We survey cable routes and offshore sites, and I'm tired of hiring torpedo-shaped underwater robots that are never free when the weather is. Let's build our own, about 20 a year for our crews. It swims its lines alone, down to 500 m, at about 3 knots, for five hours on a charge with everything together drawing 250 W on average. It maps with swath and side-scan sonar, photographs the seabed below it, watches for obstacles ahead, keeps its track without satellites, and lets the boat follow it and talk to it under water. At the surface it has to fix its position, call us by radio and satellite, and be seen at night.

Two people fly out with it and work from small hired boats. So no more than 3 m and 85 kg in all, and it must come apart into sections of at most 25 kg and 0.8 m. A fresh battery section goes in on deck within ten minutes, with one small hand tool. It hangs in two slings, and the forward lifting point has to take 430 N straight up. Nothing that drives or steers may stick out where a sling or a hand can catch it. We already own the swath sets: a round electronics cage 148 mm across and 390 long that takes 55 W, plus two arrays of 320 by 60 mm.

If the power dies it must float up by itself. We'll pressure test every one at 1.25 times its depth. This is a premium tool: losing one at sea costs far more than a better part, so spend where it brings the thing home and keep the rest plain.

The designer's answer:

**What depth and the crew ask for**

At 500 m the sea presses with 1025 × 9.81 × 500 = 5.0 MPa, and 6.3 MPa in the test. At 3 knots (1.54 m/s) the drag is near ½ × 1025 × 1.54² × 0.05 m² × 0.4 = 24 N. The third load is the lift: 430 N at the forward point. Beyond these, the limits are weight, length and floating home.

**One diameter, 200 mm**

The vehicle must displace what it weighs, about 76 litres. A 180 mm hull would need (200/180)² = 1.23 times the length for that, 3.3 m, and break the limit. At 200 mm it comes to 2.65 m, and the 184 mm bore takes the 148 mm cage with room for cables and cooling air.

The tubes are 6061-T6 with 8 mm walls: 5.0 × 100 / 8 = 63 MPa of hoop stress. Short bays without holes are turned out to 5 mm (100 MPa), and the weight saved goes into the keel. Holes raise the stress, so the control tube has 10 mm and the wall under the Doppler log 12.5 mm. The control tube's worst hole edge, at the mast, is estimated at 170 MPa, or 213 in the test, against a yield near 240. The battery tube's relief valve has only 7 mm of wall under its seat: about 2.5 × 5.0 × 100 / 7 = 179 MPa, or 223 in the test. Both margins are slim and need the pressure test; the valve's edge must first be worked out more closely, and the wall round it thickened if it comes out higher.

**Joints that open on deck**

One long tube with end caps would be the lightest, but breaks the 0.8 m limit. Sections screwed together round the rim would mean 22 small screws for each battery change. I use a twist lock: twelve lugs, a 15° turn, two O-rings, and a flush key with one screw. Held up at its two ends, the vehicle bends with 755 × 2.65 / 8 = 250 N m. That puts about 4 × 250 / (12 × 0.163) = 510 N on the worst lug, or 8 MPa on its 4 by 16 mm contact.

A connector on the axis carries power and network across each joint and bears the twist, so no cable crosses outside. There are six sections: nose, swath sonar, battery, control, navigation and propulsion. Each dry one has its own bulkheads, so opening a lock doesn't open the electronics. The nose floods; its bulkhead has a 20 mm web, where webs between dry rooms have 5.

**Staying afloat and being heard**

Trim plates in the nose leave about 0.7 kg of spare buoyancy. With so little, the whole hull stays submerged, and aerials flush with its crown would be under water. A foam-filled mast therefore carries them, with a clear beacon on top. The waterline should lie near 235 mm above the axis; the aerials start at 263 and the beacon at 314. Six steel bars, 3 kg together, lie under the control tray to hold the mast upright.

**Energy**

Seventy 21700 cells, 14 in series and 5 side by side, give 50.4 V × 25 Ah = 1,260 Wh. The instruments and computer draw about 100 W, and the camera's lamp 20 W. The shaft needs about 50 W at survey speed, so 250 W leaves room for losses, steering and current.

**Propeller and shaft**

One 140 mm propeller turns in a duct with 2 mm of tip gap. At 1,600 rpm it is sized for 100 N and 2.4 N m; at 800 rpm a quarter of each, 25 N and 0.6 N m, matches the drag. The frameless motor is rated at 2.4 N m and drives directly, without gears to wear or sing into the sonar. At full speed the seals' friction comes on top of its rating, so that is for short bursts.

The sea pushes the 10 mm shaft inward with 5.0 × 78.5 = 393 N. With the thrust that makes about 500 N, which an opposed pair of 7000 angular-contact bearings takes, so the motor's bearings see none of it. Two spring-energised PTFE seals run on a hard-chromed land. Four fixed vanes behind the propeller should take back most of its swirl.

**Fins inside the duct's outline**

Fins on the hull would stand in water at 1.54 m/s and stick out. In the wash, at up to 2.3 m/s on survey, the same area gives about twice the force. Four fins therefore sit in the duct's mouth. A duct that ended just behind their cranks would leave up to 32 mm of them within a hand's reach, so it runs on nearly 8 mm past their trailing edges. There it widens from 144 to 154 mm inside, which clears the fins by 1 mm or more as they turn.

At full power one sees about 11.2 kPa × 0.0025 m² × 1.2 = 34 N. If that force moves a quarter chord behind the stock, 12 mm, the fin needs 0.4 N m; its servo gives 1 N m, which leaves 0.6 for seal friction. The servos stay dry in the stern housing. Each works through a link, a sealed radial shaft and a second link inside the duct wall, both with 14 mm cranks, so the fin turns as the servo does. The sea loads each 7 mm shaft with 193 N, on a thrust bearing rated for 830 N at rest.

**Sonars and track-keeping**

The swath arrays look down and out from the forward flanks, the side-scan bars lie under the mast, and camera and obstacle sonar sit in the nose. The camera's lamp sits 561 mm behind it, under the hull, since a lamp beside the lens would light up the silt in front of it. A transponder on the crown, which is also an acoustic modem, lets the boat follow the vehicle and talk to it. The inertial unit and the Doppler log share one milled frame, since an angle between them becomes a track error. The log's dowels have 0.2 mm of play over 24 mm, up to 0.48°, or 8 m in a kilometre. Each vehicle needs a calibration run.

**The lifting point**

A rope handle spans 127 mm between two 316 feet and rises 17 mm. Pulled straight at 430 N, it draws each foot inward with 215 × 63.5 / 17 = 800 N. Two M6 screws at each foot's outer end take that pull. The eye lies 16 mm above the hull and 16 mm from the foot's toe, so the two M3 under it take lift and tipping: at most (215 + 800) × 16 / 16 = 1,015 N.

**Making twenty a year**

No mould pays at this number. The hull's pressure parts are turned and milled from 6061-T6, which asks for round shapes and bores a bar can reach; the tail is split in two for that reason. Trays and plates are laser-cut. Wet fairings, duct, propeller and fins are sintered PA12, which takes free curves and inner passages. Most small wet parts under load are 316 or bronze. Zinc anodes on each hull section and the stern protect the aluminium. The other sonars, navigation units, motor, servos, cells, connectors, bearings and seals are bought.

**Wiring, assembly and service**

Each rack is built and wired on its front bulkhead, then the tube goes over it; the control and tail racks slide into their finished housings. A loop in the harness lets the aft bulkhead be plugged in while it stands clear of the mouth. The whole drive is built on the stern housing and slides in as one unit. Every dry section has a vacuum test port, and a leak probe at each end.

**Check against the brief**

- 500 m and the 1.25 test: to be tested, once the edge at the battery tube's relief valve has been worked out.
- 3 knots: to be tested; thrust and drag agree on paper.
- Five hours at 250 W: missed. A new pack run flat gives 5.04 h, but at 80 % capacity it is 4 h. It needs seven cells side by side, 14 × 7 × 18 Wh × 0.8 / 250 W = 5.6 h, which adds 2 kg of cells and a longer section. A short would then draw 840 A × 7 / 5 = 1,180 A, so the drive's fuse, which breaks 1,000 A, must give way to a stronger one. How fourteen groups of seven lie in three cell holders, and how the longer hull trims, have to be worked out.
- Length: 2.65 m, and about 2.75 m with a third cell holder (99 mm); met.
- Mass: 77 kg by estimate, and about 80 kg with the longer battery section, which must weigh as much as the 3.1 litres of water it displaces; to be weighed.
- Sections: the longest is 0.72 m over its connector, met. The heaviest is estimated at 21 kg; to be weighed.
- Flying out: missed for the battery. Passengers may carry 160 Wh at most, so it has to go ahead as dangerous goods, once the new pack has passed the UN 38.3 transport tests; can your crews plan for that?
- Battery change: two keys with one screw each, so one hexagon key; ten minutes, and whether the locks turn by hand, to be tested.
- Two slings: the handle takes the front one, and the rear one goes round the bare hull; to be tested.
- Lift of 430 N: to be tested, with the bought rope. On paper the M3 screws see 1,015 / (2 × 5.03) = 101 MPa.
- Nothing to catch: met. Propeller and fins lie within the duct's 190 mm across, and the fins end 42 mm behind their stocks, the duct 50 mm. Its drag has to be tested, and so has the steering, as the long wall may straighten part of the wash that the fins turn.
- The swath set: the 390 mm cage lies in 434 mm between the bulkheads, and the saddle takes both arrays, so they fit by size. The model assumes a cage with four feet, three shoes and a cable passage through its middle; yours has to be checked for them. Two fans drive the heat of its 55 W along the tube's wall; how warm the cage gets, in the sea and on deck, has to be worked out and tested.
- Surface position, radio, satellite and light: fitted; range to be tested.
- Seabed photographs: camera and lamp fitted; without the lamp they would need shallow, clear water. From 2 m up its 2,400 lumens spread over 12.6 m², which gives about 190 lux before the water takes its share. At 1.54 m/s an exposure of 3 ms smears by 5 mm. To be tested.
- Mapping, obstacle watch, track-keeping and the link under water: fitted; to be tested.
- Floats up without power: to be confirmed when trimmed in salt water; missed if the hull also leaks, as there is no drop weight.
- Cost: not costed.

Of three weak spots I accept the last two. There is no drop weight, so a leak of about 0.7 litres uses up the spare buoyancy; on a leak alarm the vehicle drives itself up. Without power it would then sink, so part of the ballast must become a drop weight that a leak or a power failure releases, pinned on deck. Its size and the trim without it have to be worked out, and whether the mast still stands upright, since ballast is what holds it there. Surfaced, it is tender: a 10 m/s beam wind should heel it about 9°. And it can't hover, because the fins need the wash.

The model that follows doesn't have the larger battery and the drop weight yet. Both hold up its release, as each alters the hull or its trim; the freight question stays open too, until you answer it.

design.py (build123d, millimetres) builds the pieces and their assembly, and ends with product, the parts list, where each made piece names the folder of its shop programs. Part 1 of 5:

FILE: design.py
"""Modular survey AUV: nose, swath sonar, battery, control, navigation and propulsion modules.

y runs aft from the nose tip, x to port, z up. Angles round the hull count from the top, negative to starboard.
"""
import math
from collections import namedtuple

from build123d import *


# A turned shape: outside and inside as (radius, station[, arc radius]) with rising stations; grooves as (from, to, floor radius, mouth radius).
Turned = namedtuple("Turned", "outside inside grooves", defaults=((), ()))
# A hole that goes down the z axis of its place. thread: the tapped length; sink: the countersink's diameter.
Drilling = namedtuple("Drilling", "place d depth thread pitch sink flat reamed", defaults=(0, 0, 0, False, False))

PITCH = {3: 0.5, 4: 0.7, 5: 0.8, 6: 1}
CLEAR = {3: 3.4, 4: 4.5, 5: 5.5, 6: 6.6}
STANDARD = {"cap": "ISO4762", "button": "ISO7380", "countersunk": "ISO10642", "set": "ISO4026"}
KEY_SIZE = {3: 2, 4: 2.5, 5: 3, 6: 4}
SINK = 2.24  # ISO 10642 head, in diameters
PILOT = 2.3  # for 2.9 tapping screws in nylon
AXIS_Z = 120


def at(y, x=0, z=0):
    return Pos(x, y, AXIS_Z + z)


def radial(angle, y, r, side=0):
    """A place whose z points out of the hull."""
    return Rot(0, angle, 0) * Pos(side, y, r)


def fore(y, x=0, z=0):
    """A place whose z points ahead."""
    return Pos(x, y, z) * Rot(90, 0, 0)


def aft(y, x=0, z=0):
    """A place whose z points astern."""
    return Pos(x, y, z) * Rot(-90, 0, 0)


def under(x, y, z):
    """A place whose z points down."""
    return Pos(x, y, z) * Rot(0, 180, 0)


def circle(r, angles):
    return [(r * math.sin(math.radians(a)), r * math.cos(math.radians(a))) for a in angles]


def corners(a, b):
    return [(i * a / 2, j * b / 2) for j in (-1, 1) for i in (-1, 1)]


def drilled(places, d, depth, **more):
    return [Drilling(p, d, depth, **more) for p in places]


def tapped(places, d, length, pitch=None, **more):
    pitch = pitch or PITCH[d]
    return [Drilling(p, d, length + 1.6 * pitch, length, pitch, **more) for p in places]


# ---------------------------------------------------------------- hull
HULL_R = 100
BORE_R = 92  # 8 mm wall: 60 MPa at 500 m
BAND_R = 90  # 10 mm in the control tube and round the ports of transponder tube and tail: their edges reach 170 MPa, and stay under yield at 1.25 times the depth
RECESS_R, RECESS_END = 95, 95  # short bays without holes are turned out to a wall of 5, and their mass goes to the keel
SONAR_Y, RING_Y, BATTERY_Y, CONTROL_Y, NAV_Y, TAIL_Y, STERN_Y = 230, 565, 740, 1030, 1700, 2060, 2385
LOCKS = (SONAR_Y, BATTERY_Y, CONTROL_Y, NAV_Y, TAIL_Y)
SONAR_L, TRACKER_L, BATTERY_L = RING_Y - SONAR_Y, BATTERY_Y - RING_Y, CONTROL_Y - BATTERY_Y
CONTROL_L, NAV_L, TAIL_L = NAV_Y - CONTROL_Y, TAIL_Y - NAV_Y, STERN_Y - TAIL_Y
SEAT_R, LIP_R, LIP = 93, 96, 8  # 186 H8 seat behind a lip that hides the bulkhead's flange
GUIDE_R = SEAT_R + 1  # wider where the screws are, so that the O-ring passes their holes untouched
FIT = 0.06  # off a sealed spigot's radius, with room for anodising
SOCKET_L, PLUG_L, SOCKET_SEAL, PLUG_SEAL = 44, 32, 36, 23  # bulkheads' lengths in the tube, and where their grooves begin
SOCKET_END, PLUG_END = (SOCKET_L, SOCKET_SEAL), (PLUG_L, PLUG_SEAL)
CORD, GROOVE_W, GROOVE_D = 3.55, 4.8, 2.8  # ISO 3601 piston groove
SCREW_ROW, SCREW_ANGLES = 17.5, range(30, 360, 30)
ANODE_ANGLE, ANODE_D, ANODE_T, ANODE_FLOOR = 330, 16, 3.5, 97
PORT_ANODE = 120  # the transponder, battery and navigation tubes carry theirs low on the port side
KEY_HALF, KEY_AHEAD, KEY_BEHIND, KEY_CORNER, KEY_T, KEY_SCREW, KEY_PLAY = 20, 6.4, 7.6, 3.3, 3.42, 3.2, 0.3
KEY_FIT, KEY_STOCK, NOTCH_CORNER = 0.02, 0.4, 2.1  # the key's ground ends bear on straight flanks in both tubes: 0.012 degrees of roll each way
KEY_SWEEP = 2 * math.degrees(math.asin((KEY_HALF + KEY_STOCK) / (LIP_R + KEY_T)))
EDGE_BREAK, SEAT_BREAK = 0.3, 0.6  # chamfers where a hand meets a cut edge; a round seat's is widest on the crown
BLIND = 5.3  # M3 thread that stops inside the hull's wall; every wet thread is filled with jointing compound
PORT_THREAD, PORT_PITCH, PORT_L = 12, 1, 9
PLUS, CROSS = (0, 90, 180, 270), (45, 135, 225, 315)


def screw_row(y, r=HULL_R, anode=None):
    return [radial(a, y, r) for a in SCREW_ANGLES if a != anode]


def hull_holes(y, anode=None):
    """Countersunk holes for a bulkhead's screws; an anode takes the place of the one at its angle."""
    return drilled(screw_row(y, anode=anode), CLEAR[3], 9, sink=3 * SINK) + drilled([radial(anode, y, ANODE_FLOOR)] if anode else [], CLEAR[3], 6)


def front_holes(anode=ANODE_ANGLE):
    return hull_holes(SCREW_ROW, anode)


def port_holes(*ports):
    return tapped([radial(angle, y, seat) for angle, y, _, seat in ports], PORT_THREAD, PORT_L + 3, PORT_PITCH)


def mouth(length, seal):
    """A tube's end from the inside: lip, shoulder, guide, lead-in for the O-ring, and seat."""
    return [(LIP_R + 0.3, 0), (LIP_R, 0.3), (LIP_R, LIP), (GUIDE_R + 0.3, LIP), (GUIDE_R, LIP + 0.8), (GUIDE_R, seal - 3), (SEAT_R, seal - 0.3), (SEAT_R, length + 1)]


def spigot(length, seal, way):
    """What goes into a tube's mouth, astern (1) or ahead (-1) of its flange."""
    steps = [(FLANGE_R, LIP), (SCREW_R, LIP), (SCREW_R, seal - 3.2), (RING_R, seal - 2.2), (RING_R, length - 1.5), (RING_R - 0.6, length)]
    return [(r, way * y) for r, y in steps[::way]]


def tube(length, front=SOCKET_END, back=PLUG_END, bore=BORE_R, recessed=(False, False)):
    """A hull tube; each end may be recessed behind its bulkhead's seat."""
    ahead, behind = (mouth(*end) + ([(SEAT_R, RECESS_END), (bore, RECESS_END + 5)] if recess else [(bore, end[0] + 1 + SEAT_R - bore)]) for end, recess in zip((front, back), recessed))
    bays = ((front[0] + 3, RECESS_END - 1), (length - RECESS_END + 1, length - back[0] - 3))
    return Turned([(HULL_R - 0.3, 0), (HULL_R, 0.3), (HULL_R, length - 0.3), (HULL_R - 0.3, length)], ahead + [(r, length - y) for r, y in behind[::-1]],
                  [(*bay, RECESS_R, SEAT_R) for bay, recess in zip(bays, recessed) if recess])


def ring_groove(y, bore_r):
    return (y, y + GROOVE_W, bore_r - GROOVE_D, bore_r)


# ---------------------------------------------------------------- twist lock
RING_R, SCREW_R, FLANGE_R = SEAT_R - FIT, GUIDE_R - FIT, LIP_R - 0.1
TEETH, TWIST, LOCK_PLAY = 12, 15, 0.15  # from 3 m down the sea holds the joint faces together with over 500 N
LOCK_PIN, LOCK_STOP = (3, 12), radial(180, 9.8, 80.5, 11.7)  # a lug meets this pin at the end of the twist
TOOTH_R, TOOTH_L, RACE_R, RACE_END, NOTCH_W, NOTCH_R = 79.5, 6, 85, 12.2, 22, 84
NECK_R, LUG_R, LUG_END, GAP_W, GAP_R, LOCK_CORNER = 77.5, 83.5, 12, 27, 78.2, 3.5
SEAL_R, SPIGOT_L, LOCK_SEALS = 76, 30, (15.2, 22)
WEB, NOSE_WEB = 5, 20  # a web between dry rooms bears 1 bar at most; the one behind the flooded nose bears 50
SOCKET_FLOOR = SOCKET_L - WEB
BUS_THREAD, BUS_PITCH, BUS_FLANGE, BUS_TAIL = 20, 1, 4, 12  # the two flanges stay 1 apart
BUS_PIN, BUS_FLOAT, BUS_LEAD = (10, 15), 0.3, 1.5
BUS_CORE = (BUS_THREAD - BUS_PITCH) / 2
BUS_COUPLING, BUS_INSERT, BUS_KEY = (18, 8), (13, 4), 2  # each connector's tail is a keyed socket with a coupling thread M18 x 1
HARNESS_PLUG, HARNESS_BOOT = (24, 10), (16, 20)  # diameter and length beyond the tail; the angled plug's boot, from the axis
HARNESS_START = BUS_TAIL + HARNESS_PLUG[1]
HARNESS_SIDE = HARNESS_START - HARNESS_BOOT[0] / 2 - 1
BUS_CABLE, LOOP_Y, LOOP_R = 7, -21, 50  # the harness's service loop in each aft bulkhead
LANES = [(0, 0, 0), *[(4.6 * x, 4.6 * y, 4.6 * x * y) for x, y in corners(2, 2)]]  # where its leads lie round the bus cable
RACK_POINTS = circle(83, (150, 210, 30, 330))
LEAK_Z = -79.5  # a leak probe is wetted by 3 mm of water over the bulkhead's rim
# A lock's room has no way to the sea but past both O-rings. It breathes into the module behind it, which takes its air when the lock is pushed together (0.05 bar, 90 N),
# and shares that module's vacuum test. A leak passes the breather's membrane when the room is a third full, short of the connector, and runs onto the probe below.
BREATHER_Z, BREATHER_HEAD, BREATHER_BORE = -59, (16, 5.5), 7
HANDLE_ROWS = (17.5, 29.5)
SOCKET = Turned(
    [(FLANGE_R - 0.5, 0), (FLANGE_R, 0.5), *spigot(*SOCKET_END, 1)],
    [(TOOTH_R + 0.5, 0), (TOOTH_R, 0.5), (TOOTH_R, RACE_END), (SEAL_R + 0.9, RACE_END), (SEAL_R, RACE_END + 2.5), (SEAL_R, SOCKET_FLOOR), (BUS_CORE, SOCKET_FLOOR), (BUS_CORE, SOCKET_L)],
    [ring_groove(SOCKET_SEAL, SEAT_R), (TOOTH_L, RACE_END, RACE_R, TOOTH_R)])
PLUG, NOSE_PLUG = (Turned(
    [*spigot(*PLUG_END, -1), (FLANGE_R, -0.5), (FLANGE_R - 0.5, 0), (LUG_R, 0), (LUG_R, LUG_END - 0.5), (LUG_R - 0.5, LUG_END), (SEAL_R - FIT, LUG_END), (SEAL_R - FIT, SPIGOT_L - 1.5), (SEAL_R - 0.7, SPIGOT_L)],
    [(86.5, -PLUG_L), (86, 0.5 - PLUG_L), (86, -9), (70, -5), (70, SPIGOT_L - web - 3), (67, SPIGOT_L - web), (BUS_CORE, SPIGOT_L - web), (BUS_CORE, SPIGOT_L)],
    [(0, TOOTH_L + LOCK_PLAY, NECK_R, LUG_R), *[ring_groove(y, SEAL_R) for y in LOCK_SEALS], *tube_groove])
    for web, tube_groove in ((WEB, [ring_groove(-PLUG_SEAL - GROOVE_W, SEAT_R)]), (NOSE_WEB, [])))
JOINING_RING = Turned(
    spigot(*SOCKET_END, -1) + spigot(*PLUG_END, 1),
    [(86.5, -SOCKET_L), (86, -39), (81, -34), (81, -13), (86, -8), (86, PLUG_L - 0.5), (86.5, PLUG_L)],
    [ring_groove(-SOCKET_SEAL - GROOVE_W, SEAT_R), ring_groove(PLUG_SEAL, SEAT_R)])
SOCKET_HOLES = (tapped(screw_row(SCREW_ROW, SCREW_R), 3, 5) + tapped([radial(0, KEY_SCREW, FLANGE_R)], 3, 5.5) + tapped([radial(0, y, SCREW_R) for y in HANDLE_ROWS], 6, 8)
                + tapped([aft(SOCKET_L, *p) for p in RACK_POINTS], 5, 11) + tapped([fore(SOCKET_FLOOR, 0, BREATHER_Z)], PORT_THREAD, WEB + 2, PORT_PITCH)
                + [Drilling(LOCK_STOP * Pos(0, 0, LOCK_PIN[1] + 1), *LOCK_PIN, reamed=True)])
PLUG_HOLES = tapped(screw_row(-SCREW_ROW, SCREW_R), 3, 5)
JOINING_HOLES = tapped(screw_row(-SCREW_ROW, SCREW_R) + screw_row(SCREW_ROW, SCREW_R), 3, 5) + tapped([radial(0, -y, SCREW_R) for y in HANDLE_ROWS], 6, 8)
KEY_MIDDLE, KEY_W = (KEY_BEHIND - KEY_AHEAD) / 2, KEY_AHEAD + KEY_BEHIND - 2 * KEY_PLAY
KEY_HOLES = drilled([radial(0, KEY_SCREW - KEY_MIDDLE, FLANGE_R + KEY_T)], CLEAR[3], 5, sink=3 * SINK)

# ---------------------------------------------------------------- nose
CAP_R, CAP_L, CAP_PORT, CAP_SPIGOT = 46, 26, 33, 56
NOSE_CURVE = [(CAP_R, CAP_L), (80, 52), (HULL_R, 116), (HULL_R, 196)]
NOSE_WALL = 6  # flooded
NOSE_ROOM = [(43.5, CAP_L + NOSE_WALL), (75, 57), (GUIDE_R + 0.25, 116), (GUIDE_R + 0.25, 190)]
FLUTES, FLUTE_D, FLUTE = 18, 3.969, ((39.5, 6.5), (48, 23))
OBSTACLE_D, OBSTACLE_Y, OBSTACLE_END, OBSTACLE_FLANGE = 40, 8, 84, 4
CAP_POINTS = circle(34, CROSS)
CAP = Turned([(20, 0), (CAP_R, CAP_L, 28), (CAP_SPIGOT / 2, CAP_L), (CAP_SPIGOT / 2, CAP_L + 4.5), (CAP_SPIGOT / 2 - 0.5, CAP_L + 5)],
             [(CAP_PORT / 2 + 0.7, 0), (CAP_PORT / 2, 0.7), (CAP_PORT / 2, OBSTACLE_Y - 0.2), (OBSTACLE_D / 2 + 0.2, OBSTACLE_Y - 0.2), (OBSTACLE_D / 2 + 0.2, CAP_L + 4.5), (OBSTACLE_D / 2 + 0.7, CAP_L + 5)])
CAP_HOLES = tapped([aft(CAP_L, *p) for p in CAP_POINTS], 4, 11.2)
CHIN_Y, CHIN_W, CHIN_L, CHIN_Z = 124, 116, 44, -102
CHIN_SCREW_X, CHIN_SEAT, RETAINER_X, RETAINER_T = 42, -90, 23, 1.52
CAMERA_D, CAMERA_L, CAMERA_COLLAR = 28, 62, (33, 5)
NOSE_DIMPLE = (-52, 124, 93, 18)  # angle, station, floor and diameter
VENT_D, VENT_Z, VENT_Y = 7, 91.5, 192  # the vent leads from the crown of the room out to port
FOAM_END, FOAM_FLOOR, FOAM_TUNNEL = 187, -34, 42  # syntactic foam is poured round a core, which leaves the obstacle sonar its way out
FLOOD_D, FLOOD_Y, FLOOD_ANGLES = 12, 180, (170, 190)  # through the shell and the array saddle
WET_PLUG = (13, 14)  # moulded subsea plug in its locking sleeve
WEIGHTS, WEIGHT_T, WEIGHT_R, WEIGHT_TOP, WEIGHT_Y = 13, 3.42, 90, -52, 148  # trim plates: level, and 0.7 kg light in seawater
WEIGHT_POINTS, INSERT = [(s * 32, -64) for s in (-1, 1)], (5, 6, 7)

# ---------------------------------------------------------------- swath sonar module
ARRAY_ANGLES, ARRAY_Y, ARRAY_L, ARRAY_W, ARRAY_BACK, ARRAY_FACE = (145, 215), 85, 320, 60, 103, 120
ARRAY_ROWS, ARRAY_STEM = (-22, 140), 60  # from the array's middle
SONAR_SCREW_X, SONAR_SEAT = 16, 110.2
SONAR_SKIN = math.sqrt(HULL_R**2 - SONAR_SCREW_X**2)
STEM_D, STEM_GROOVE, STEM_END, STEM_SEAL = 12, (1.15, 2), 88, 95.5  # penetrator behind each transducer, with a groove for cord of 1.5
SPARE_POINTS = [radial(a, y, HULL_R) for a in (-28, 28) for y in (119, 216)]
TRACKER_Y, TRACKER_D, TRACKER_TOP, TRACKER_SHIFT, TRACKER_STEM = 134, 48, 259, 3.5, -6
TRACKER_BUTTON = (7, 213)  # diameter and height
TRACKER_STEM_D, STEM_THREAD, STEM_TIP, STEM_WASHER = 14, (12, 1), 77, (24, 85)  # a nut, which passes over the lead's plug, and a curved washer hold the transponder from inside
TRACKER_PORT = (100, 120, 17, 99)  # relief valve
LAMP_PORT, LAMP_H = (180, 120, 30, 99), 14  # the camera's lamp stands out less than the swath arrays
SADDLE_D, SADDLE_TOP, SADDLE_T, SADDLE_TONGUE = 60, 194, 5.5, (52, -5, 33)  # the tongue's width, start and end
TONGUE_T, SADDLE_SCREW, SADDLE_SEAT = 3.5, (14, 0), HULL_R + 2.5  # two screws lie under the transponder; their holes leave 3 of the band
SADDLE_RIM = (0.7, 4)  # the bead round the sleeve's mouth
FOOT_W, FOOT_START, FOOT_END, FOOT_TOP, FOOT_CORNER = 24, 9, 100, 103.5, 6
LUG_T, LUG_START, EYE_Y, EYE_Z, EYE_R = 8, 44, 84, 116, 8
LUG_ROOT, AFT_TONGUE = 6.5, 40  # the aft foot's tongue is longer by this
EYE_SCREW_X = 8  # two screws under each eye take the lift, those at the joint the rope's pull
ROPE_D, ROPE_TOP, FORK_W = 16, 133, 20
ROPE_WRAPS, ROPE_CUFF = 9, (19.5, 0.08, 0.2)  # the cuffs' diameter, and their start and end in lengths of the rope
HANDLE_SPAN = SONAR_L - 2 * EYE_Y - AFT_TONGUE
RACK_D, RACK_L = 148, 390  # swath electronics in a bay of 150 x 400
SHOE_R, RACK_SHOES, RACK_SUPPLY = BORE_R - 0.4, 185, 325  # the shoes' radius and station, and the angle of the supply's socket
RACK_LEG, RACK_DISC, RACK_SOCKET_R, RACK_FAN_X = 12, 4, 55, 39  # two fans drive the cage's air along the tube's wall


def sonar_points(angles, y, rows, r):
    return [radial(a, y + row, r, s * SONAR_SCREW_X) for a in angles for row in rows for s in (-1, 1)]


def eye_screws(z):
    return [Pos(s * EYE_SCREW_X, y, z) for y in (EYE_Y, EYE_Y + HANDLE_SPAN) for s in (-1, 1)]


def saddle_screws(z, y=0):
    return [Pos(s * SADDLE_SCREW[0], y + SADDLE_SCREW[1], z) for s in (-1, 1)]


def foot_holes(longer):
    return (drilled([Pos(0, y - longer, FOOT_TOP) for y in HANDLE_ROWS], CLEAR[6], 6) + drilled(eye_screws(FOOT_TOP)[:2], CLEAR[3], 6)
            + drilled([Pos(LUG_T / 2, EYE_Y, EYE_Z) * Rot(0, 90, 0)], 6.2, LUG_T + 2))


def stem_holes(places, d=STEM_D):
    return drilled(places, d, 13, sink=d + 1.6, reamed=True)


SONAR_TUBE, TRACKER_TUBE = tube(SONAR_L, back=SOCKET_END, recessed=(False, True)), tube(TRACKER_L, PLUG_END, bore=BAND_R, recessed=(True, False))
BATTERY_TUBE, CONTROL_TUBE = tube(BATTERY_L, recessed=(True, True)), tube(CONTROL_L, bore=BAND_R)
SONAR_HOLES = (front_holes() + hull_holes(SONAR_L - SCREW_ROW) + drilled([radial(0, y, HULL_R) for row in HANDLE_ROWS for y in (row, SONAR_L - row)], CLEAR[6], 10)
               + tapped(sonar_points(ARRAY_ANGLES, ARRAY_Y, ARRAY_ROWS, SONAR_SKIN) + eye_screws(math.sqrt(HULL_R**2 - EYE_SCREW_X**2)), 3, BLIND) + tapped(SPARE_POINTS, 3, BLIND, sink=4.5)
               + stem_holes([radial(a, ARRAY_Y + ARRAY_STEM, HULL_R) for a in ARRAY_ANGLES]))
TRACKER_HOLES = (hull_holes(SCREW_ROW) + hull_holes(TRACKER_L - SCREW_ROW, PORT_ANODE) + tapped(saddle_screws(math.sqrt(HULL_R**2 - SADDLE_SCREW[0]**2), TRACKER_Y), 3, BLIND)
                 + stem_holes([radial(0, TRACKER_Y + TRACKER_STEM, HULL_R)], TRACKER_STEM_D) + port_holes(TRACKER_PORT, LAMP_PORT))

# ---------------------------------------------------------------- battery: 14 x 5 cells of 5 Ah, 50.4 V, 1.26 kWh
CELL_D, CELL_L, CELL_PITCH, COLUMN_PITCH = 21.4, 71, 22.8, 19.8  # IEC size 21700
CELL_CAP, CELL_GLUE = (9, 0.8), 0.2  # the plus cap looks through a lip of the holder, which keeps the copper off the can's rim
CELLS = [(i * COLUMN_PITCH, (j - (i + 1) % 2 / 2) * CELL_PITCH) for i in range(-3, 4) for j in range(-2, 3)]
PLUS_AFT = [round(x / COLUMN_PITCH) % 2 == 1 for x, _ in CELLS]
CELL_SEATS = [aft(0, *cell) if plus else fore(CELL_L, *cell) for cell, plus in zip(CELLS, PLUS_AFT)]
THERMISTOR, THERMISTOR_Z = (5, 1.5), 1.5 * CELL_PITCH + CELL_D / 2  # on the can of each pack's top middle cell
HOLDER_R, HOLDER_TOP, HOLDER_LEG, HOLDER_WALL = 91.5, 60, 28, 2.5
PACKS = [BATTERY_Y + SOCKET_L + HOLDER_LEG + k * (CELL_L + HOLDER_LEG) for k in (0, 1)]
PACK_END, PACK_MIDDLE = PACKS[1] + CELL_L, PACKS[1] - HOLDER_LEG / 2
STRIP_T, BUS_PLATE, END_STRIP, STRIP_CORNER = 0.3, (32, 114), (13, 103), 6
# Each face of the two packs: its station, the way it looks, and the side on which its end strip lies.
PACK_FACES = [(PACKS[0], -1, -1), (PACKS[0] + CELL_L, 1, 1), (PACKS[1], -1, 1), (PACK_END, 1, -1)]
ROD_L, ROD_SPACER, BMS = 220, 6, (64, 150, 12)
BMS_LIFT, BMS_BASE, BMS_PITCH = 6.5, 2, 39
HOLDER_POINTS = [(s * BMS_PITCH / 2, CELL_L / 2) for s in (-1, 1)]

# ---------------------------------------------------------------- control module
MAST_Y = 64
MAST_ROWS = [(94, -20, 196, 44), (150, -22, 216, 44), (210, -15, 199, 40), (270, -2, 169, 35), (327, 12, 138, 30)]  # height, leading and trailing edge, thickness
MAST_SEAM, MAST_RIBS, MAST_RELIEF = 247, (255, 271, 287), 0.5
MAST_FOOT_D, MAST_FOOT_TOP, MAST_FLANGE_D, MAST_FLANGE_TOP = 48, 158, 68, 108.5
MAST_STEP_D, MAST_STEP_TOP = 51, 128
MAST_POINTS, HEEL_Y = circle(29.5, (60, 120, 240, 300)), 150
MAST_BORE, COLLAR_D, COLLAR_TOP, MAST_STEM_END, MAST_STEM_TOP, MAST_PIN_D = 30, 35, 104, 88, 205, 22
MAST_PORT, MAST_SEAT, MAST_SEAL = 18, 99.5, 94  # the foot bears the mast, and only a slim spigot passes the hull
MAST_WALL, MAST_CORE, MAST_TAIL = 3, (18, 300), 24  # the foam core's front and top, and the solid trailing edge
SMALL_CORD, SMALL_W, SMALL_D = 2, 2.65, 1.55  # piston groove for 2 mm cord
MAST_FOOT = Turned([(MAST_FLANGE_D / 2, 93), (MAST_FLANGE_D / 2, MAST_FLANGE_TOP - 0.5), (MAST_FLANGE_D / 2 - 0.5, MAST_FLANGE_TOP), (MAST_STEP_D / 2, MAST_FLANGE_TOP),
                    (MAST_STEP_D / 2, MAST_STEP_TOP - EDGE_BREAK), (MAST_STEP_D / 2 - EDGE_BREAK, MAST_STEP_TOP),
                    (MAST_FOOT_D / 2, MAST_STEP_TOP), (MAST_FOOT_D / 2, MAST_FOOT_TOP - 1), (MAST_FOOT_D / 2 - 1, MAST_FOOT_TOP)],
                   [(COLLAR_D / 2 + 0.5, 93), (COLLAR_D / 2 + 0.5, COLLAR_TOP), (MAST_BORE / 2 + 0.5, COLLAR_TOP), (MAST_BORE / 2, COLLAR_TOP + 0.5), (MAST_BORE / 2, MAST_FOOT_TOP)])
MAST_STEM = Turned([(MAST_PORT / 2 - 0.5, MAST_STEM_END), (MAST_PORT / 2 - FIT, MAST_STEM_END + 1.5), (MAST_PORT / 2 - FIT, MAST_SEAT), (COLLAR_D / 2, MAST_SEAT), (COLLAR_D / 2, COLLAR_TOP),
                    (MAST_BORE / 2 - FIT, COLLAR_TOP), (MAST_BORE / 2 - FIT, MAST_FOOT_TOP - 1), (MAST_BORE / 2 - 0.7, MAST_FOOT_TOP), (MAST_PIN_D / 2, MAST_FOOT_TOP),
                    (MAST_PIN_D / 2, MAST_STEM_TOP - 1), (MAST_PIN_D / 2 - 1, MAST_STEM_TOP)],
                   [((PORT_THREAD - PORT_PITCH) / 2, z) for z in (MAST_STEM_END, MAST_STEM_TOP)], [(MAST_SEAL, MAST_SEAL + STEM_GROOVE[1], MAST_PORT / 2 - STEM_GROOVE[0], MAST_PORT / 2)])
STEM_SCREW_Z = 123
MAST_FOOT_HOLES = drilled([Pos(x, y, MAST_FLANGE_TOP) for x, y in MAST_POINTS], CLEAR[4], 15) + drilled([fore(-MAST_STEP_D / 2, 0, STEM_SCREW_Z)], CLEAR[4], 12)
MAST_STEM_HOLES = tapped([fore(FIT - MAST_BORE / 2, 0, STEM_SCREW_Z)], 4, 6.5)
BEACON_Y, BEACON_Z, BEACON_R, BEACON_H, BEACON_ROUND = 78, 314, 45, 50, 21
LAMP_R, LAMP_FLOOR, LAMP_ROOF, BEACON_SPLIT, BEACON_PIN = 26, 16, 32, 23, (16, 8)  # the floor bears the sea
BEACON_BASE = Turned([(BEACON_PIN[0] / 2 - 0.5, -BEACON_PIN[1]), (BEACON_PIN[0] / 2, 0.5 - BEACON_PIN[1]), (BEACON_PIN[0] / 2, 0), (BEACON_R - BEACON_ROUND, 0), (BEACON_R, BEACON_ROUND, BEACON_ROUND), (BEACON_R, BEACON_SPLIT)],
                     [(4.5, -BEACON_PIN[1]), (4.5, LAMP_FLOOR), (LAMP_R, LAMP_FLOOR), (LAMP_R, BEACON_SPLIT - 4.2), (LAMP_R + 4, BEACON_SPLIT - 4.2), (LAMP_R + 4, BEACON_SPLIT - 0.5), (LAMP_R + 4.5, BEACON_SPLIT)])
BEACON_DOME = Turned([(LAMP_R + 3.4, BEACON_SPLIT - 4), (LAMP_R + 3.9, BEACON_SPLIT - 3.5), (LAMP_R + 3.9, BEACON_SPLIT), (BEACON_R, BEACON_SPLIT), (BEACON_R, BEACON_H - BEACON_ROUND), (BEACON_R - BEACON_ROUND, BEACON_H, BEACON_ROUND)],
                     [(LAMP_R, BEACON_SPLIT - 4), (LAMP_R, LAMP_ROOF - 4), (LAMP_R - 4, LAMP_ROOF), (0, LAMP_ROOF), (0, BEACON_H)])
AERIALS = {"wifi": (BEACON_Y + 36, 9, 50), "satellite": (BEACON_Y - 38, 13, 44)}  # station, diameter and length; both see the sky past the light board
WAY_D, WAY_START, LAMP_WAY_Z = 9, MAST_STEM_TOP + 5, 262
LIGHT_BOARD_D, LIGHT_HOLE, PATCH, PATCH_Y = 50, 7, (15, 15, 6.5), 15
PROBE_Y, PROBE_D, PROBE_L, PROBE_Z, PROBE_ROWS = 322, 28, 76, 121, (-20, 20)
CLIP_W, CLIP_SPAN, CLIP_ROWS = 18, (-36, 80), (52, 72)
PROBE_LEAD = [(-1, 374, 119), (-9, 383, 110), (-18, 373, 106), (-28, 342, 105), (-43, 292, 105), (-57, 232, 104), (-55, 190, 104), (-38, 150, 106)]  # angle, station and radius
BAR_ANGLES, BAR_Y, BAR_L, BAR_W, BAR_FACE, BAR_ROWS = (115, 245), 245, 370, 54, 115, (-140, 140)
# Fittings on the starboard shoulder: angle, station, head diameter, and the radius of the seat.
PORTS = {"charge": (-26, 84, 17, 99), "probe": (-26, 125, 17, 99), "depth": (-26, 168, 22, 99), "relief": (-26, 396, 17, 99), "data": (-47, 62, 17, 99), "switch": (-47, 125, 34, 99)}
PORT_NAMES = dict(zip(PORTS, ("Charge port", "Probe socket", "Depth sensor", "Relief valve", "Data port", "Main switch")))
NAV_PORT = (-38, 172, 17, 99)
BATTERY_PORT = (100, PACK_MIDDLE - BATTERY_Y, 17, 99)  # lets out the gas of a failing cell
BATTERY_HOLES = front_holes(PORT_ANODE) + hull_holes(BATTERY_L - SCREW_ROW) + port_holes(BATTERY_PORT)


def anode_seat(y, angle=ANODE_ANGLE):
    return (angle, y, ANODE_D, ANODE_FLOOR)


CONTROL_SEATS = [anode_seat(SCREW_ROW), anode_seat(CONTROL_L - SCREW_ROW), *PORTS.values()]
TRACKER_SEATS = [TRACKER_PORT, LAMP_PORT, anode_seat(TRACKER_L - SCREW_ROW, PORT_ANODE)]
BATTERY_SEATS, NAV_SEATS = ([port, anode_seat(SCREW_ROW, PORT_ANODE)] for port in (BATTERY_PORT, NAV_PORT))
MAST_HOLES = tapped([Pos(x, MAST_Y + y, HULL_R) for x, y in MAST_POINTS], 4, 8.6, flat=True)
CONTROL_HOLES = (front_holes() + hull_holes(CONTROL_L - SCREW_ROW, ANODE_ANGLE) + tapped(sonar_points(BAR_ANGLES, BAR_Y, BAR_ROWS, SONAR_SKIN), 3, BLIND)
                 + stem_holes([radial(a, BAR_Y, HULL_R) for a in BAR_ANGLES]) + tapped([radial(0, PROBE_Y + y, HULL_R) for y in CLIP_ROWS], 3, BLIND)
                 + port_holes(*PORTS.values()) + drilled([radial(0, MAST_Y + HEEL_Y, HULL_R)], 4.2, 4.5))

# Racks
TRAY_T, TRAY_BEND, TRAY_W, TRAY_Z, TRAY_RIM, TAB_W, TAB_END, TAB_CORNER, TAB_NOTCH = 3.04, 4, 120, -53, 20, 96, -79, 7, 26
TRAY_UNDER = TRAY_Z - TRAY_T
TRAY_EDGE, TAB_TOP, RIM_GAP, FOOT_TAB_W = TRAY_BEND + TRAY_T, TRAY_UNDER - TRAY_BEND, 5, 70
CONTROL_TRAY_L, TAIL_TRAY_L, TRAY_FOOT_R = 580, 136, BAND_R - 0.6
CARD, CARD_POSTS, CARD_PITCH, BOARD_T = (96, 90), corners(86, 80), 15, 1.6  # PC/104 cards
STACKS = {"radio": (66, 2), "sidescan": (166, 3), "computer": (266, 3)}  # station on the tray, and cards
STACK_SOCKETS = [(x, y) for x in (-39, 39) for y in (-27, -9, 9, 27)]
SINK_H = 12
RESERVE_Y, RESERVE, RESERVE_X = 373, (96, 72, 30), 40
FAN, FAN_T, FAN_BORE, FAN_POINTS = 60, 15, 57, corners(50, 50)
CAGE_FAN_HOLES = tapped([aft(RACK_L, s * RACK_FAN_X) * Pos(*p) for s in (-1, 1) for p in FAN_POINTS[::3]], 4, 6)
POWER_Y, POWER_BOARD, TAIL_BOARD_Y, TAIL_BOARD, BOARD_INSET, STANDOFF = 507, (96, 120), 52, (96, 64), 4.5, 10
BOARD_Z = TRAY_UNDER + STANDOFF
DRIVER_Y, DRIVER, DRIVER_X = 112, (80, 40, 22), 32
DRIVER_PLUGS = [(0, 2), (-20, -10), (-30, 2), (30, 2)]  # supply, signal, phases, Hall sensors
LEAK_BOARD, LEAK_PLUG, LEAK_WAY, LEAK_HOLE = (16, 24), 7, 17, 7
POWER_PLUGS = {"battery": (0, -51), "tail": (0, 51), "hotel": (40, 2), "reserve": (-22, -51), "switch": (-41, -20), "beacon": (-41, 0), "leak": (-41, 20),
               "charge": (41, -44), "forward": (39, -17), "navigation": (22, 51)}
FUSE_SEAT, FUSE_PEG = (7, -33), 2.4  # the drive rail's fuse holder and the hole for its peg
TAIL_PLUGS = {"bus": (0, -6), "driver": (0, 23), "signal": (-20, 26), "serial": (-8, 9), "leak": (33, 26), 45: (41, -10), 135: (41, 10), 225: (-41, 10), 315: (-41, -10)}
# The yoke holds the control tray's far end down, and carries the couplers for the tube's leads just inside the aft mouth.
YOKE_T, YOKE_R, YOKE_SIDE, YOKE_WINDOW, YOKE_POINTS = 6, BAND_R - 0.4, [(35, -80), (95, 38), (95, 48)], (60, 66, -17), [(s * 22, -70) for s in (-1, 1)]
YOKE_Y, COUPLER_Z, COUPLER_PITCH, COUPLER_TOP = CONTROL_TRAY_L + YOKE_T, 30, 22, 9
LOOM = ("data", "switch", "charge", "probe", "depth", "mast")
COUPLERS = {**{name: ((k - 2.5) * COUPLER_PITCH, COUPLER_Z) for k, name in enumerate(LOOM)}, **{a: (s * 50, 4) for a, s in zip(BAR_ANGLES, (1, -1))}}
YOKE_HOLES = tapped([Pos(x, z, YOKE_T) for x, z in COUPLERS.values()], PORT_THREAD, YOKE_T + 2, PORT_PITCH)
TRAY_FOOT_HOLES = tapped([aft(CONTROL_TRAY_L, *p) for p in YOKE_POINTS], 4, TRAY_T + 2)
LOOM_ANGLE, LOOM_R, LOOM_BORE, LOOM_ROWS = -36, BAND_R - 9, 11, (210, 460)


def board_points(size, y=0):
    return [(a, y + b) for a, b in corners(size[0] - 2 * BOARD_INSET, size[1] - 2 * BOARD_INSET)]


CONTROL_UNIT_POINTS = [(x, y + b) for y, _ in STACKS.values() for x, b in CARD_POSTS] + [(s * RESERVE_X, RESERVE_Y) for s in (-1, 1)]
TAIL_UNIT_POINTS = [(s * DRIVER_X, DRIVER_Y) for s in (-1, 1)]
KEEL, KEEL_ROWS = (40, 80, 20), (69, 156, 243, 330, 417, 530)  # ballast under the control tray: the centre of mass lies 7 under the centre of buoyancy, and 4.4 when surfaced
ALUMINIUM_SPACER_D = 8  # outer diameter
ALUMINIUM_SPACER_BORE = 4.3  # plain bore
ALUMINIUM_SPACER_L = 10  # length
ALUMINIUM_SPACER_EDGE = 0.2  # edge break outside
ALUMINIUM_SPACER_LEAD = 0.15  # chamfer of the bore
KEEL_X = (-14, 14)
KEEL_POINTS = [(x, y) for y in KEEL_ROWS for x in KEEL_X]
KEEL_HOLES = tapped([Pos(x, 0, 0) for x in KEEL_X], 4, 8.5)
CONTROL_TRAY = (CONTROL_TRAY_L, True, CONTROL_UNIT_POINTS, board_points(POWER_BOARD, POWER_Y), KEEL_POINTS)
TAIL_TRAY = (TAIL_TRAY_L, False, TAIL_UNIT_POINTS, board_points(TAIL_BOARD, TAIL_BOARD_Y), ())

# ---------------------------------------------------------------- navigation module
LOG_Y, LOG_D, LOG_BORE, LOG_SEAT, LOG_FACE, LOG_TOP, LOG_SEAL = NAV_L / 2, 114, 36, -97.5, -114, -62, -92
LOG_POINTS, LOG_SCREW_SEAT, LOG_DOWELS = corners(24, 88), -107, (-12, 12)
NAV_TUBE = tube(NAV_L, bore=85, recessed=(True, True))  # 12.5 thick under the log's seat: 120 MPa at the port's edge at 500 m
SPANNER_SLOT = (200, 40, 10, 96)  # station, length, width and floor
FAIRING_R, FAIRING_L, FAIRING_RAMP, FAIRING_TOP, FAIRING_SEAT = 120, 180, 30, -7, 107.5
FAIRING_POINTS = [(a, y) for a in (120, 240) for y in (-45, 45)]
TRIM_T = 1.9
LONG_TRIM, SHORT_TRIM = (-66, 260, 42, 50, (-18, 18)), (-60, NAV_L - SCREW_ROW, 22, 32, (0,))  # angle, station, width, sweep, screws
TRIM_CORNER = 9
FRAME_L, FRAME_T, FRAME_CHAMFER, FRAME_NOTCH = 206, 10, 4, (22, 8.5)  # the notch for breather and leak probe: its length and corner
INERTIAL, INERTIAL_Y, INERTIAL_POINTS = (96, 150, 96), 170, corners(80, 130)
LOG_HOLES = tapped([under(x, LOG_Y + y, LOG_SEAT) for x, y in LOG_POINTS], 5, 7.8)
NAV_HOLES = (front_holes(PORT_ANODE) + hull_holes(NAV_L - SCREW_ROW) + LOG_HOLES + tapped([radial(NAV_PORT[0], NAV_PORT[1], NAV_PORT[3])], PORT_THREAD, 20, PORT_PITCH)
             + tapped([radial(a, LOG_Y + y, HULL_R) for a, y in FAIRING_POINTS] + [radial(LONG_TRIM[0] + a, LONG_TRIM[1], HULL_R) for a in LONG_TRIM[4]], 3, BLIND))
FRAME_HOLES = (drilled([fore(0, *p) for p in RACK_POINTS[:2]], CLEAR[5], FRAME_T + 2) + drilled([under(x, INERTIAL_Y - SOCKET_L + y, LOG_TOP) for x, y in INERTIAL_POINTS], CLEAR[5], FRAME_T + 2)
               + drilled([under(0, LOG_Y - SOCKET_L + y, LOG_TOP) for y in LOG_DOWELS], 5.2, FRAME_T + 2, sink=6.2))

# ---------------------------------------------------------------- propulsion module
TAIL_START, TAIL_ARC, TAIL_END_R = 110, 660, 64
STERN_SEAT_R, STERN_SPIGOT, STERN_SEALS, STERN_SCREW, STERN_SCREW_SEAT = 57, 30, (-26, -19), -8, 61
STERN_GUIDE_R, STERN_GUIDE = STERN_SEAT_R + 1, 11.2
CONE_Y, CONE_SEAT_R, CONE_SPIGOT, CONE_SEAL, CONE_SCREW = 200, 87, 23, -20.5, -7  # in two lengths, as no boring bar reaches through
CONE_BORE, BAR_REACH = 80, 101
TAIL_BAND, TAIL_PORT = 76, (100, 88, 17, 99)  # relief valve


def tail_r(y):
    return HULL_R - TAIL_ARC + math.sqrt(TAIL_ARC**2 - (y - TAIL_START)**2)


def tail_mouth(r, end):
    """Seat, lead-in for the O-ring and guide, from the inside."""
    return [(r, end - STERN_GUIDE - 2.7), (r + 1, end - STERN_GUIDE), (r + 1, end - 0.8), (r + 1.3, end)]


def tail_spigot(r, end, length):
    return [(r - 0.7, end - length), (r - FIT, end - length + 1.5), (r - FIT, end - STERN_GUIDE - 0.8), (r + 1 - FIT, end - STERN_GUIDE + 0.2), (r + 1 - FIT, end)]


CONE_START = CONE_Y - CONE_SPIGOT
CONE_FLOOR = CONE_START + BAR_REACH
TAIL = Turned([(HULL_R - 0.3, 0), (HULL_R, 0.3), (HULL_R, TAIL_START), (tail_r(CONE_Y), CONE_Y, TAIL_ARC)],
              mouth(*SOCKET_END) + [(SEAT_R, TAIL_BAND - 3), (BAND_R, TAIL_BAND), (BAND_R, BAR_REACH), (CONE_SEAT_R, BAR_REACH)] + tail_mouth(CONE_SEAT_R, CONE_Y),
              [(SOCKET_L + 3, TAIL_BAND - 4, RECESS_R, SEAT_R), (BAR_REACH - 1, 162, BORE_R, CONE_SEAT_R)])
CONE = Turned(tail_spigot(CONE_SEAT_R, CONE_Y, CONE_SPIGOT) + [(tail_r(CONE_Y), CONE_Y), (TAIL_END_R, TAIL_L, TAIL_ARC)],
              [(CONE_BORE + 0.5, CONE_START), (CONE_BORE, CONE_START + 0.5), (CONE_BORE, 245), (72, CONE_FLOOR), (STERN_SEAT_R, CONE_FLOOR)] + tail_mouth(STERN_SEAT_R, TAIL_L),
              [ring_groove(CONE_Y + CONE_SEAL, CONE_SEAT_R), (CONE_Y + 3, CONE_Y + 23, CONE_BORE + 4, CONE_BORE), (CONE_FLOOR - 1, 293, 67, STERN_SEAT_R)])
CONE_SLOPE = math.asin((CONE_Y + CONE_SCREW - TAIL_START) / TAIL_ARC)
CONE_SCREWS = [radial(a, CONE_Y + CONE_SCREW, tail_r(CONE_Y + CONE_SCREW)) * Rot(-math.degrees(CONE_SLOPE), 0, 0) for a in SCREW_ANGLES[::2]]
CONE_GRIP = (tail_r(CONE_Y + CONE_SCREW) - CONE_SEAT_R - 1) / math.cos(CONE_SLOPE)
TAIL_SEATS = [anode_seat(SCREW_ROW), TAIL_PORT]
TAIL_HOLES = front_holes() + port_holes(TAIL_PORT) + drilled(CONE_SCREWS, CLEAR[3], 9, sink=3 * SINK)
CONE_POCKETS = drilled([radial(a, TAIL_L + STERN_SCREW, STERN_SCREW_SEAT + 9) for a in PLUS], 8, 9, flat=True)
CONE_HOLES = tapped([screw * Pos(0, 0, -CONE_GRIP) for screw in CONE_SCREWS], 3, 4.2) + drilled([radial(a, TAIL_L + STERN_SCREW, STERN_SCREW_SEAT) for a in PLUS], CLEAR[4], 6)

# Fin drive: two parallelograms a fin, so that the fin turns as its servo does
CRANK, LINK, FIN_RANGE = 14, 95, 25
STRUT_Y = 2510
SERVO_Y, PROP_Y, FIN_Y = STRUT_Y - LINK, STRUT_Y + 45, STRUT_Y + LINK
CRANK_T, CRANK_HUB, CRANK_TIP, LINK_T, LINK_W, PIVOT_D, PIVOT_L = 4.76, 5.5, 4, 1.9, 8, 4, 2.2
INNER_Z, OUTER_Z = 7, 77  # the cranks' inner faces, from the axis
LINK_LIFT = CRANK_T + (PIVOT_L - LINK_T) / 2
STOCK_D, JOURNAL_D, CROSS_PIN = 6, 5, (2, 10)
STOCK_R, JOURNAL_R, SHAFT_TOP = STOCK_D / 2 - 0.025, JOURNAL_D / 2 - 0.005, OUTER_Z + CRANK_T
CARTRIDGE_SEAT, CARTRIDGE_AF, CARTRIDGE_FLOOR, CARTRIDGE_TOP = 30.4, 19, 34, 47.2
CARTRIDGE_COLLAR_R = 7.2  # the collar seats on the neck, metal to metal, and backs the O-ring under the head against the sea
# From the cartridge's floor outward: a thrust bearing for the sea's 195 N, a gland that backs the seal's whole heel and guides the shaft, the seal, and a ring without lugs.
FIN_BEARING, FIN_RACE, FIN_SEAL, CIRCLIP = (5, 10, 4), 1.3, (7, 13, 3), (11.4, 13.7, 0.5)
STRUT_SHOULDER = CARTRIDGE_FLOOR + FIN_BEARING[2]
GLAND_Z, GLAND_L, GLAND_BORE, GLAND_R = STRUT_SHOULDER + 0.5, 4, FIN_SEAL[0] + 0.03, FIN_SEAL[1] / 2
FIN_SEAL_Z = GLAND_Z + GLAND_L
GLAND = Turned([(GLAND_R - 0.3, 0), (GLAND_R - 0.02, 0.3), (GLAND_R - 0.02, GLAND_L)], [(GLAND_BORE / 2, z) for z in (0, GLAND_L)])
CARTRIDGE_HEAD, CIRCLIP_Z = CARTRIDGE_SEAT + STEM_GROOVE[0], FIN_SEAL_Z + FIN_SEAL[2]
CARTRIDGE_THREAD = (23, CARTRIDGE_SEAT - 2)
WRAPPED_BUSH_BORE = 5  # shaft diameter
WRAPPED_BUSH_OD = 7  # housing bore
WRAPPED_BUSH_L = 5  # length
WRAPPED_BUSH_WALL = 1.0  # wall thickness
WRAPPED_BUSH_CH = 0.6  # length of the 20 degree lead-in outside
CARTRIDGE_NOSE = 12.5  # a bush here takes the link's pull, close by the crank
BUSH_FLOOR = CARTRIDGE_NOSE + WRAPPED_BUSH_L
CARTRIDGE = Turned([(4.4, CARTRIDGE_NOSE), (4.7, CARTRIDGE_NOSE + 0.3), (4.7, CARTRIDGE_THREAD[0]), (5.3, CARTRIDGE_THREAD[0]), (6, CARTRIDGE_THREAD[0] + 0.7), (6, CARTRIDGE_SEAT),
                    (CARTRIDGE_COLLAR_R, CARTRIDGE_SEAT), (CARTRIDGE_COLLAR_R, CARTRIDGE_HEAD), (9, CARTRIDGE_HEAD), (10.5, CARTRIDGE_HEAD + 2.5), (10.5, CARTRIDGE_TOP - 1.5), (8, CARTRIDGE_TOP)],
                   [(WRAPPED_BUSH_OD / 2 + 0.3, CARTRIDGE_NOSE), (WRAPPED_BUSH_OD / 2, CARTRIDGE_NOSE + 0.8), (WRAPPED_BUSH_OD / 2, BUSH_FLOOR), (2.9, BUSH_FLOOR),
                    (2.9, CARTRIDGE_FLOOR), (FIN_BEARING[1] / 2 + 0.05, CARTRIDGE_FLOOR), (FIN_BEARING[1] / 2 + 0.05, GLAND_Z), (GLAND_R, GLAND_Z), (GLAND_R, CARTRIDGE_TOP - 0.6), (GLAND_R + 0.3, CARTRIDGE_TOP)],
                   [(CARTRIDGE_THREAD[1], CARTRIDGE_SEAT, 5.25, 6), (CIRCLIP_Z, CIRCLIP_Z + CIRCLIP[2] + 0.1, CIRCLIP[1] / 2, GLAND_R)])  # M12 x 1
CRANK_END = [(JOURNAL_R, OUTER_Z), (JOURNAL_R, SHAFT_TOP - 0.3), (JOURNAL_R - 0.3, SHAFT_TOP)]
STOCK_END, FIN_SCREW_Z = 12.5, 52

LAND_R, LAND_CONE = FIN_SEAL[0] / 2 - 0.01, (0.4, 1.5)  # a polished cone of 15 degrees opens the seal's lip
STRUT_SHAFT = Turned([(JOURNAL_R - 0.3, INNER_Z), (JOURNAL_R, INNER_Z + 0.3), (JOURNAL_R, STRUT_SHOULDER), (LAND_R - LAND_CONE[0], STRUT_SHOULDER), (LAND_R, STRUT_SHOULDER + LAND_CONE[1]),
                      (LAND_R, OUTER_Z), *CRANK_END])
FIN_STOCK = Turned([(STOCK_R - 0.4, STOCK_END), (STOCK_R, STOCK_END + 0.4), (STOCK_R, OUTER_Z), *CRANK_END])
STRUT_SHAFT_HOLES = drilled([fore(-JOURNAL_R, 0, z + CRANK_T / 2) for z in (INNER_Z, OUTER_Z)], CROSS_PIN[0], 6)
FIN_SCREW = Rot(0, 0, 15) * aft(0, 0, FIN_SCREW_Z)  # goes right through the stock and bears on the fin at both ends; slanted, so that a key reaches it from astern
FIN_STOCK_HOLES = STRUT_SHAFT_HOLES[1:] + tapped([FIN_SCREW * Pos(0, 0, STOCK_R)], 3, 7.5)
CRANK_HOLES = (drilled([Pos(0, 0, CRANK_T)], JOURNAL_D, 7, sink=5.6, reamed=True) + tapped([Pos(CRANK, 0, CRANK_T)], 3, 6) + drilled([fore(-CRANK_HUB - 0.1, 0, CRANK_T / 2)], CROSS_PIN[0], 12))
LINK_HOLES = drilled([Pos(0, y, LINK_T) for y in (0, LINK)], PIVOT_D, 4, reamed=True)
BUSH_D, BUSH_BORE, BUSH_L, BUSH_FLANGE = 9, STOCK_D + 0.03, 4, (12, 1)  # the bore closes in when pressed; crank or fin keeps the flange on its seat
BUSH = Turned([(BUSH_D / 2 - 0.3, -BUSH_L), (BUSH_D / 2 + 0.03, 0.6 - BUSH_L), (BUSH_D / 2 + 0.03, 0), (BUSH_FLANGE[0] / 2, 0), (BUSH_FLANGE[0] / 2, BUSH_FLANGE[1])],
              [(BUSH_BORE / 2, -BUSH_L), (BUSH_BORE / 2, BUSH_FLANGE[1])])
STEADY_BORE = 7.3  # the cartridge sets a strut shaft's line; its bush in the duct only catches it under load
STEADY = Turned(BUSH.outside, [(STEADY_BORE / 2, z) for _, z in BUSH.inside])
FIN_ROWS, FIN_COLLAR = [(18.8, -12, 30, 10), (70, -14, 42, 11)], 1.3  # radius, leading and trailing edge, thickness
FIN_HOLES = drilled([under(0, 0, FIN_ROWS[0][0]), Pos(0, 0, FIN_ROWS[1][0] + FIN_COLLAR)], STOCK_D, 28, reamed=True)

# Servos and their carrier
SERVO_CASE, SERVO_TOP, SERVO_OFFSET, SERVO_EARS, EAR_T = (20, 40.4, 25.4), 19, -10.1, 54.5, 2.5
EAR_POINTS = [(x, SERVO_OFFSET + y) for x, y in corners(10, 49.5)]
CARRIER_Y, CARRIER_L, CARRIER_W, CARRIER_R, CARRIER_ROOM, CARRIER_CORNER = 2371, 68, 56, 38, 42, 7
WINDOW, WINDOW_CORNER, ARM_NOTCH = (21, 43), 3.3, (19, 11.5)
WINDOW_DEPTH = 10
CARRIER_PITCH = 46
CARRIER_POINTS = circle(CARRIER_PITCH / math.sqrt(2), PLUS)
CARRIER_BOLTS = drilled([end for p in corners(CARRIER_PITCH, CARRIER_PITCH) for end in (fore(0, *p), aft(CARRIER_L, *p))], CLEAR[4], CARRIER_L / 2 + 1)
CARRIER_HOLES = tapped([radial(a, SERVO_Y - CARRIER_Y + y, CARRIER_W / 2, x) for a in PLUS for x, y in EAR_POINTS], 3, 8)

# Stern housing and the shaft's seal
NECK_OUT, NECK_IN, NECK_END, STERN_ROOM = 32, 24, 144, 48
DUCT_FLANGE, DUCT_TAB, CARRIER_LAND = 3, 2.5, 51  # the seal carrier's square land seats on the neck, metal to metal; beside its flats four thinner tabs stop and clock the duct
PAD_SEAT, PAD_R, PAD_SPAN, PAD_SCREW = 36, 40, (-33, -13), -25  # the duct's four pads are screwed down on a step of the neck; stations from the struts' axes
STEP_END = STRUT_Y - STERN_Y + PAD_SPAN[1] - 1.5
DUCT_DOWEL, DOWEL_POINTS = (3, 8), circle(28.6, CROSS[::2])
STERN_ANODE, STERN_ANODE_DEPTH = radial(CROSS[1], 59, 51), 8
STERN_FLOOR, SEAL_CARRIER_Y = CARRIER_Y + CARRIER_L - STERN_Y, STERN_Y + NECK_END + DUCT_FLANGE
NECK_POINTS, SEAL_POINTS = circle(28, PLUS), circle(15, CROSS)
STERN = Turned([*tail_spigot(STERN_SEAT_R, 0, STERN_SPIGOT), (TAIL_END_R - 1, 0), (TAIL_END_R - 1, 4), (57, 54), (46, 73, 28), (PAD_SEAT, 89.5, -20), (PAD_SEAT, STEP_END - 1), (PAD_SEAT - 0.5, STEP_END),
                (NECK_OUT, STEP_END), (NECK_OUT, NECK_END - 0.5), (NECK_OUT - 0.5, NECK_END)],
               [(STERN_ROOM + 1, -STERN_SPIGOT), (STERN_ROOM, 1 - STERN_SPIGOT), (STERN_ROOM, STERN_FLOOR - 2.5), (CARRIER_R + 0.5, STERN_FLOOR - 2.5), (CARRIER_R, STERN_FLOOR - 2), (CARRIER_R, STERN_FLOOR),
                (NECK_IN + 1, STERN_FLOOR), (NECK_IN, STERN_FLOOR + 1), (NECK_IN, NECK_END - 1.5), (NECK_IN + 0.6, NECK_END)], [ring_groove(y, STERN_SEAT_R) for y in STERN_SEALS])
CARTRIDGE_SEATS = drilled([radial(a, STRUT_Y - STERN_Y, NECK_OUT) for a in CROSS], 19, NECK_OUT - CARTRIDGE_SEAT, flat=True)
STERN_HOLES = (tapped([radial(a, STERN_SCREW, STERN_GUIDE_R - FIT) for a in PLUS], 4, 6.1) + tapped([fore(STERN_FLOOR, *p) for p in CARRIER_POINTS], 4, 13.2)
               + tapped([aft(NECK_END, *p) for p in NECK_POINTS], 4, 8.5) + tapped([radial(a, STRUT_Y - STERN_Y, CARTRIDGE_SEAT) for a in CROSS], PORT_THREAD, 9.5, PORT_PITCH)
               + drilled([aft(NECK_END, *p) for p in DOWEL_POINTS], DUCT_DOWEL[0], 6.5, reamed=True) + tapped([STERN_ANODE], 3, 7.5)
               + tapped([radial(a, STRUT_Y - STERN_Y + PAD_SCREW, PAD_SEAT) for a in PLUS], 4, 7.1))
TAIL_BEARING, SEAL_FLANGE, SEAL_SPIGOT, SEAL_GROOVE = (10, 19, 5), 6, 11, -8.7
INNER_SEAL, OUTER_SEAL, BACKING_R = (10, 16, 3), (10, 20, 4), 5.1  # two seals with grease between them, each backed to 0.1 from the shaft
BACKING_T = SEAL_FLANGE - OUTER_SEAL[2]
BACKING = Turned([(OUTER_SEAL[1] / 2 - 0.3, 0), (OUTER_SEAL[1] / 2 - 0.02, 0.3), (OUTER_SEAL[1] / 2 - 0.02, BACKING_T)], [(BACKING_R + 1, 0), (BACKING_R, 1), (BACKING_R, BACKING_T)])
SEAL_CARRIER = Turned([(NECK_IN - 0.6, -SEAL_SPIGOT), (NECK_IN - 0.04, 1.2 - SEAL_SPIGOT), (NECK_IN - 0.04, -DUCT_FLANGE), (NECK_OUT, -DUCT_FLANGE), (NECK_OUT, SEAL_FLANGE - 0.5), (NECK_OUT - 0.5, SEAL_FLANGE)],
                      [(9.8, -SEAL_SPIGOT), (9.52, 0.3 - SEAL_SPIGOT), (9.52, TAIL_BEARING[2] - SEAL_SPIGOT), (8, TAIL_BEARING[2] - SEAL_SPIGOT), (8, -5.2), (BACKING_R, -5.2), (BACKING_R, -INNER_SEAL[2]),
                       (INNER_SEAL[1] / 2, -INNER_SEAL[2]), (INNER_SEAL[1] / 2, -0.5), (INNER_SEAL[1] / 2 + 0.25, 0), (OUTER_SEAL[1] / 2, 0), (OUTER_SEAL[1] / 2, SEAL_FLANGE - 0.7), (OUTER_SEAL[1] / 2 + 0.3, SEAL_FLANGE)],
                      [(SEAL_GROOVE, SEAL_GROOVE + SMALL_W, NECK_IN - SMALL_D, NECK_IN)])
SEAL_CARRIER_HOLES = drilled([aft(SEAL_FLANGE, *p) for p in NECK_POINTS], CLEAR[4], SEAL_FLANGE + DUCT_FLANGE + 2) + tapped([aft(SEAL_FLANGE, *p) for p in SEAL_POINTS], 3, 7)
PLATE_T, SEAL_PLATE, BEARING_PLATE, BEARING_POINTS = 1.9, (39, 13), (41, 21), circle(16.5, PLUS)
SEAL_PLATE_Y = SEAL_CARRIER_Y + SEAL_FLANGE

# Motor, coupling and thrust bearings
FRAMELESS_MOTOR_OD = 85  # stator's outer diameter
FRAMELESS_MOTOR_STACK = 23  # length of the lamination stack
FRAMELESS_MOTOR_LEN = 34.0  # stator's length over both end windings
FRAMELESS_MOTOR_GAP_D = 63  # stator's inner diameter
FRAMELESS_MOTOR_GAP = 0.6  # air gap between rotor and stator
FRAMELESS_MOTOR_BORE = 51  # rotor's bore
FRAMELESS_MOTOR_RIM = 2.2  # bare rim on the stack's end faces, outside the windings
FRAMELESS_MOTOR_SLOTS = 18  # stator slots
FRAMELESS_MOTOR_POLES = 20  # rotor poles
FRAMELESS_MOTOR_HALL = 3  # Hall sensors, hung from a board over the upper windings down to the rotor's magnets; 0 if none
FRAMELESS_MOTOR_BOARD = 2.5  # height that the sensor board adds at +z
FRAMELESS_MOTOR_WIRE = 2  # phase lead's outer diameter
THRUST_BEARING, MOTOR_BEARING = (10, 26, 8), (12, 28, 8)
WAVE_WASHER_OD = 27.6  # outer diameter
WAVE_WASHER_ID = 23  # inner diameter
WAVE_WASHER_T = 0.3  # sheet thickness
WAVE_WASHER_HIGH = 1.4  # working height, as drawn
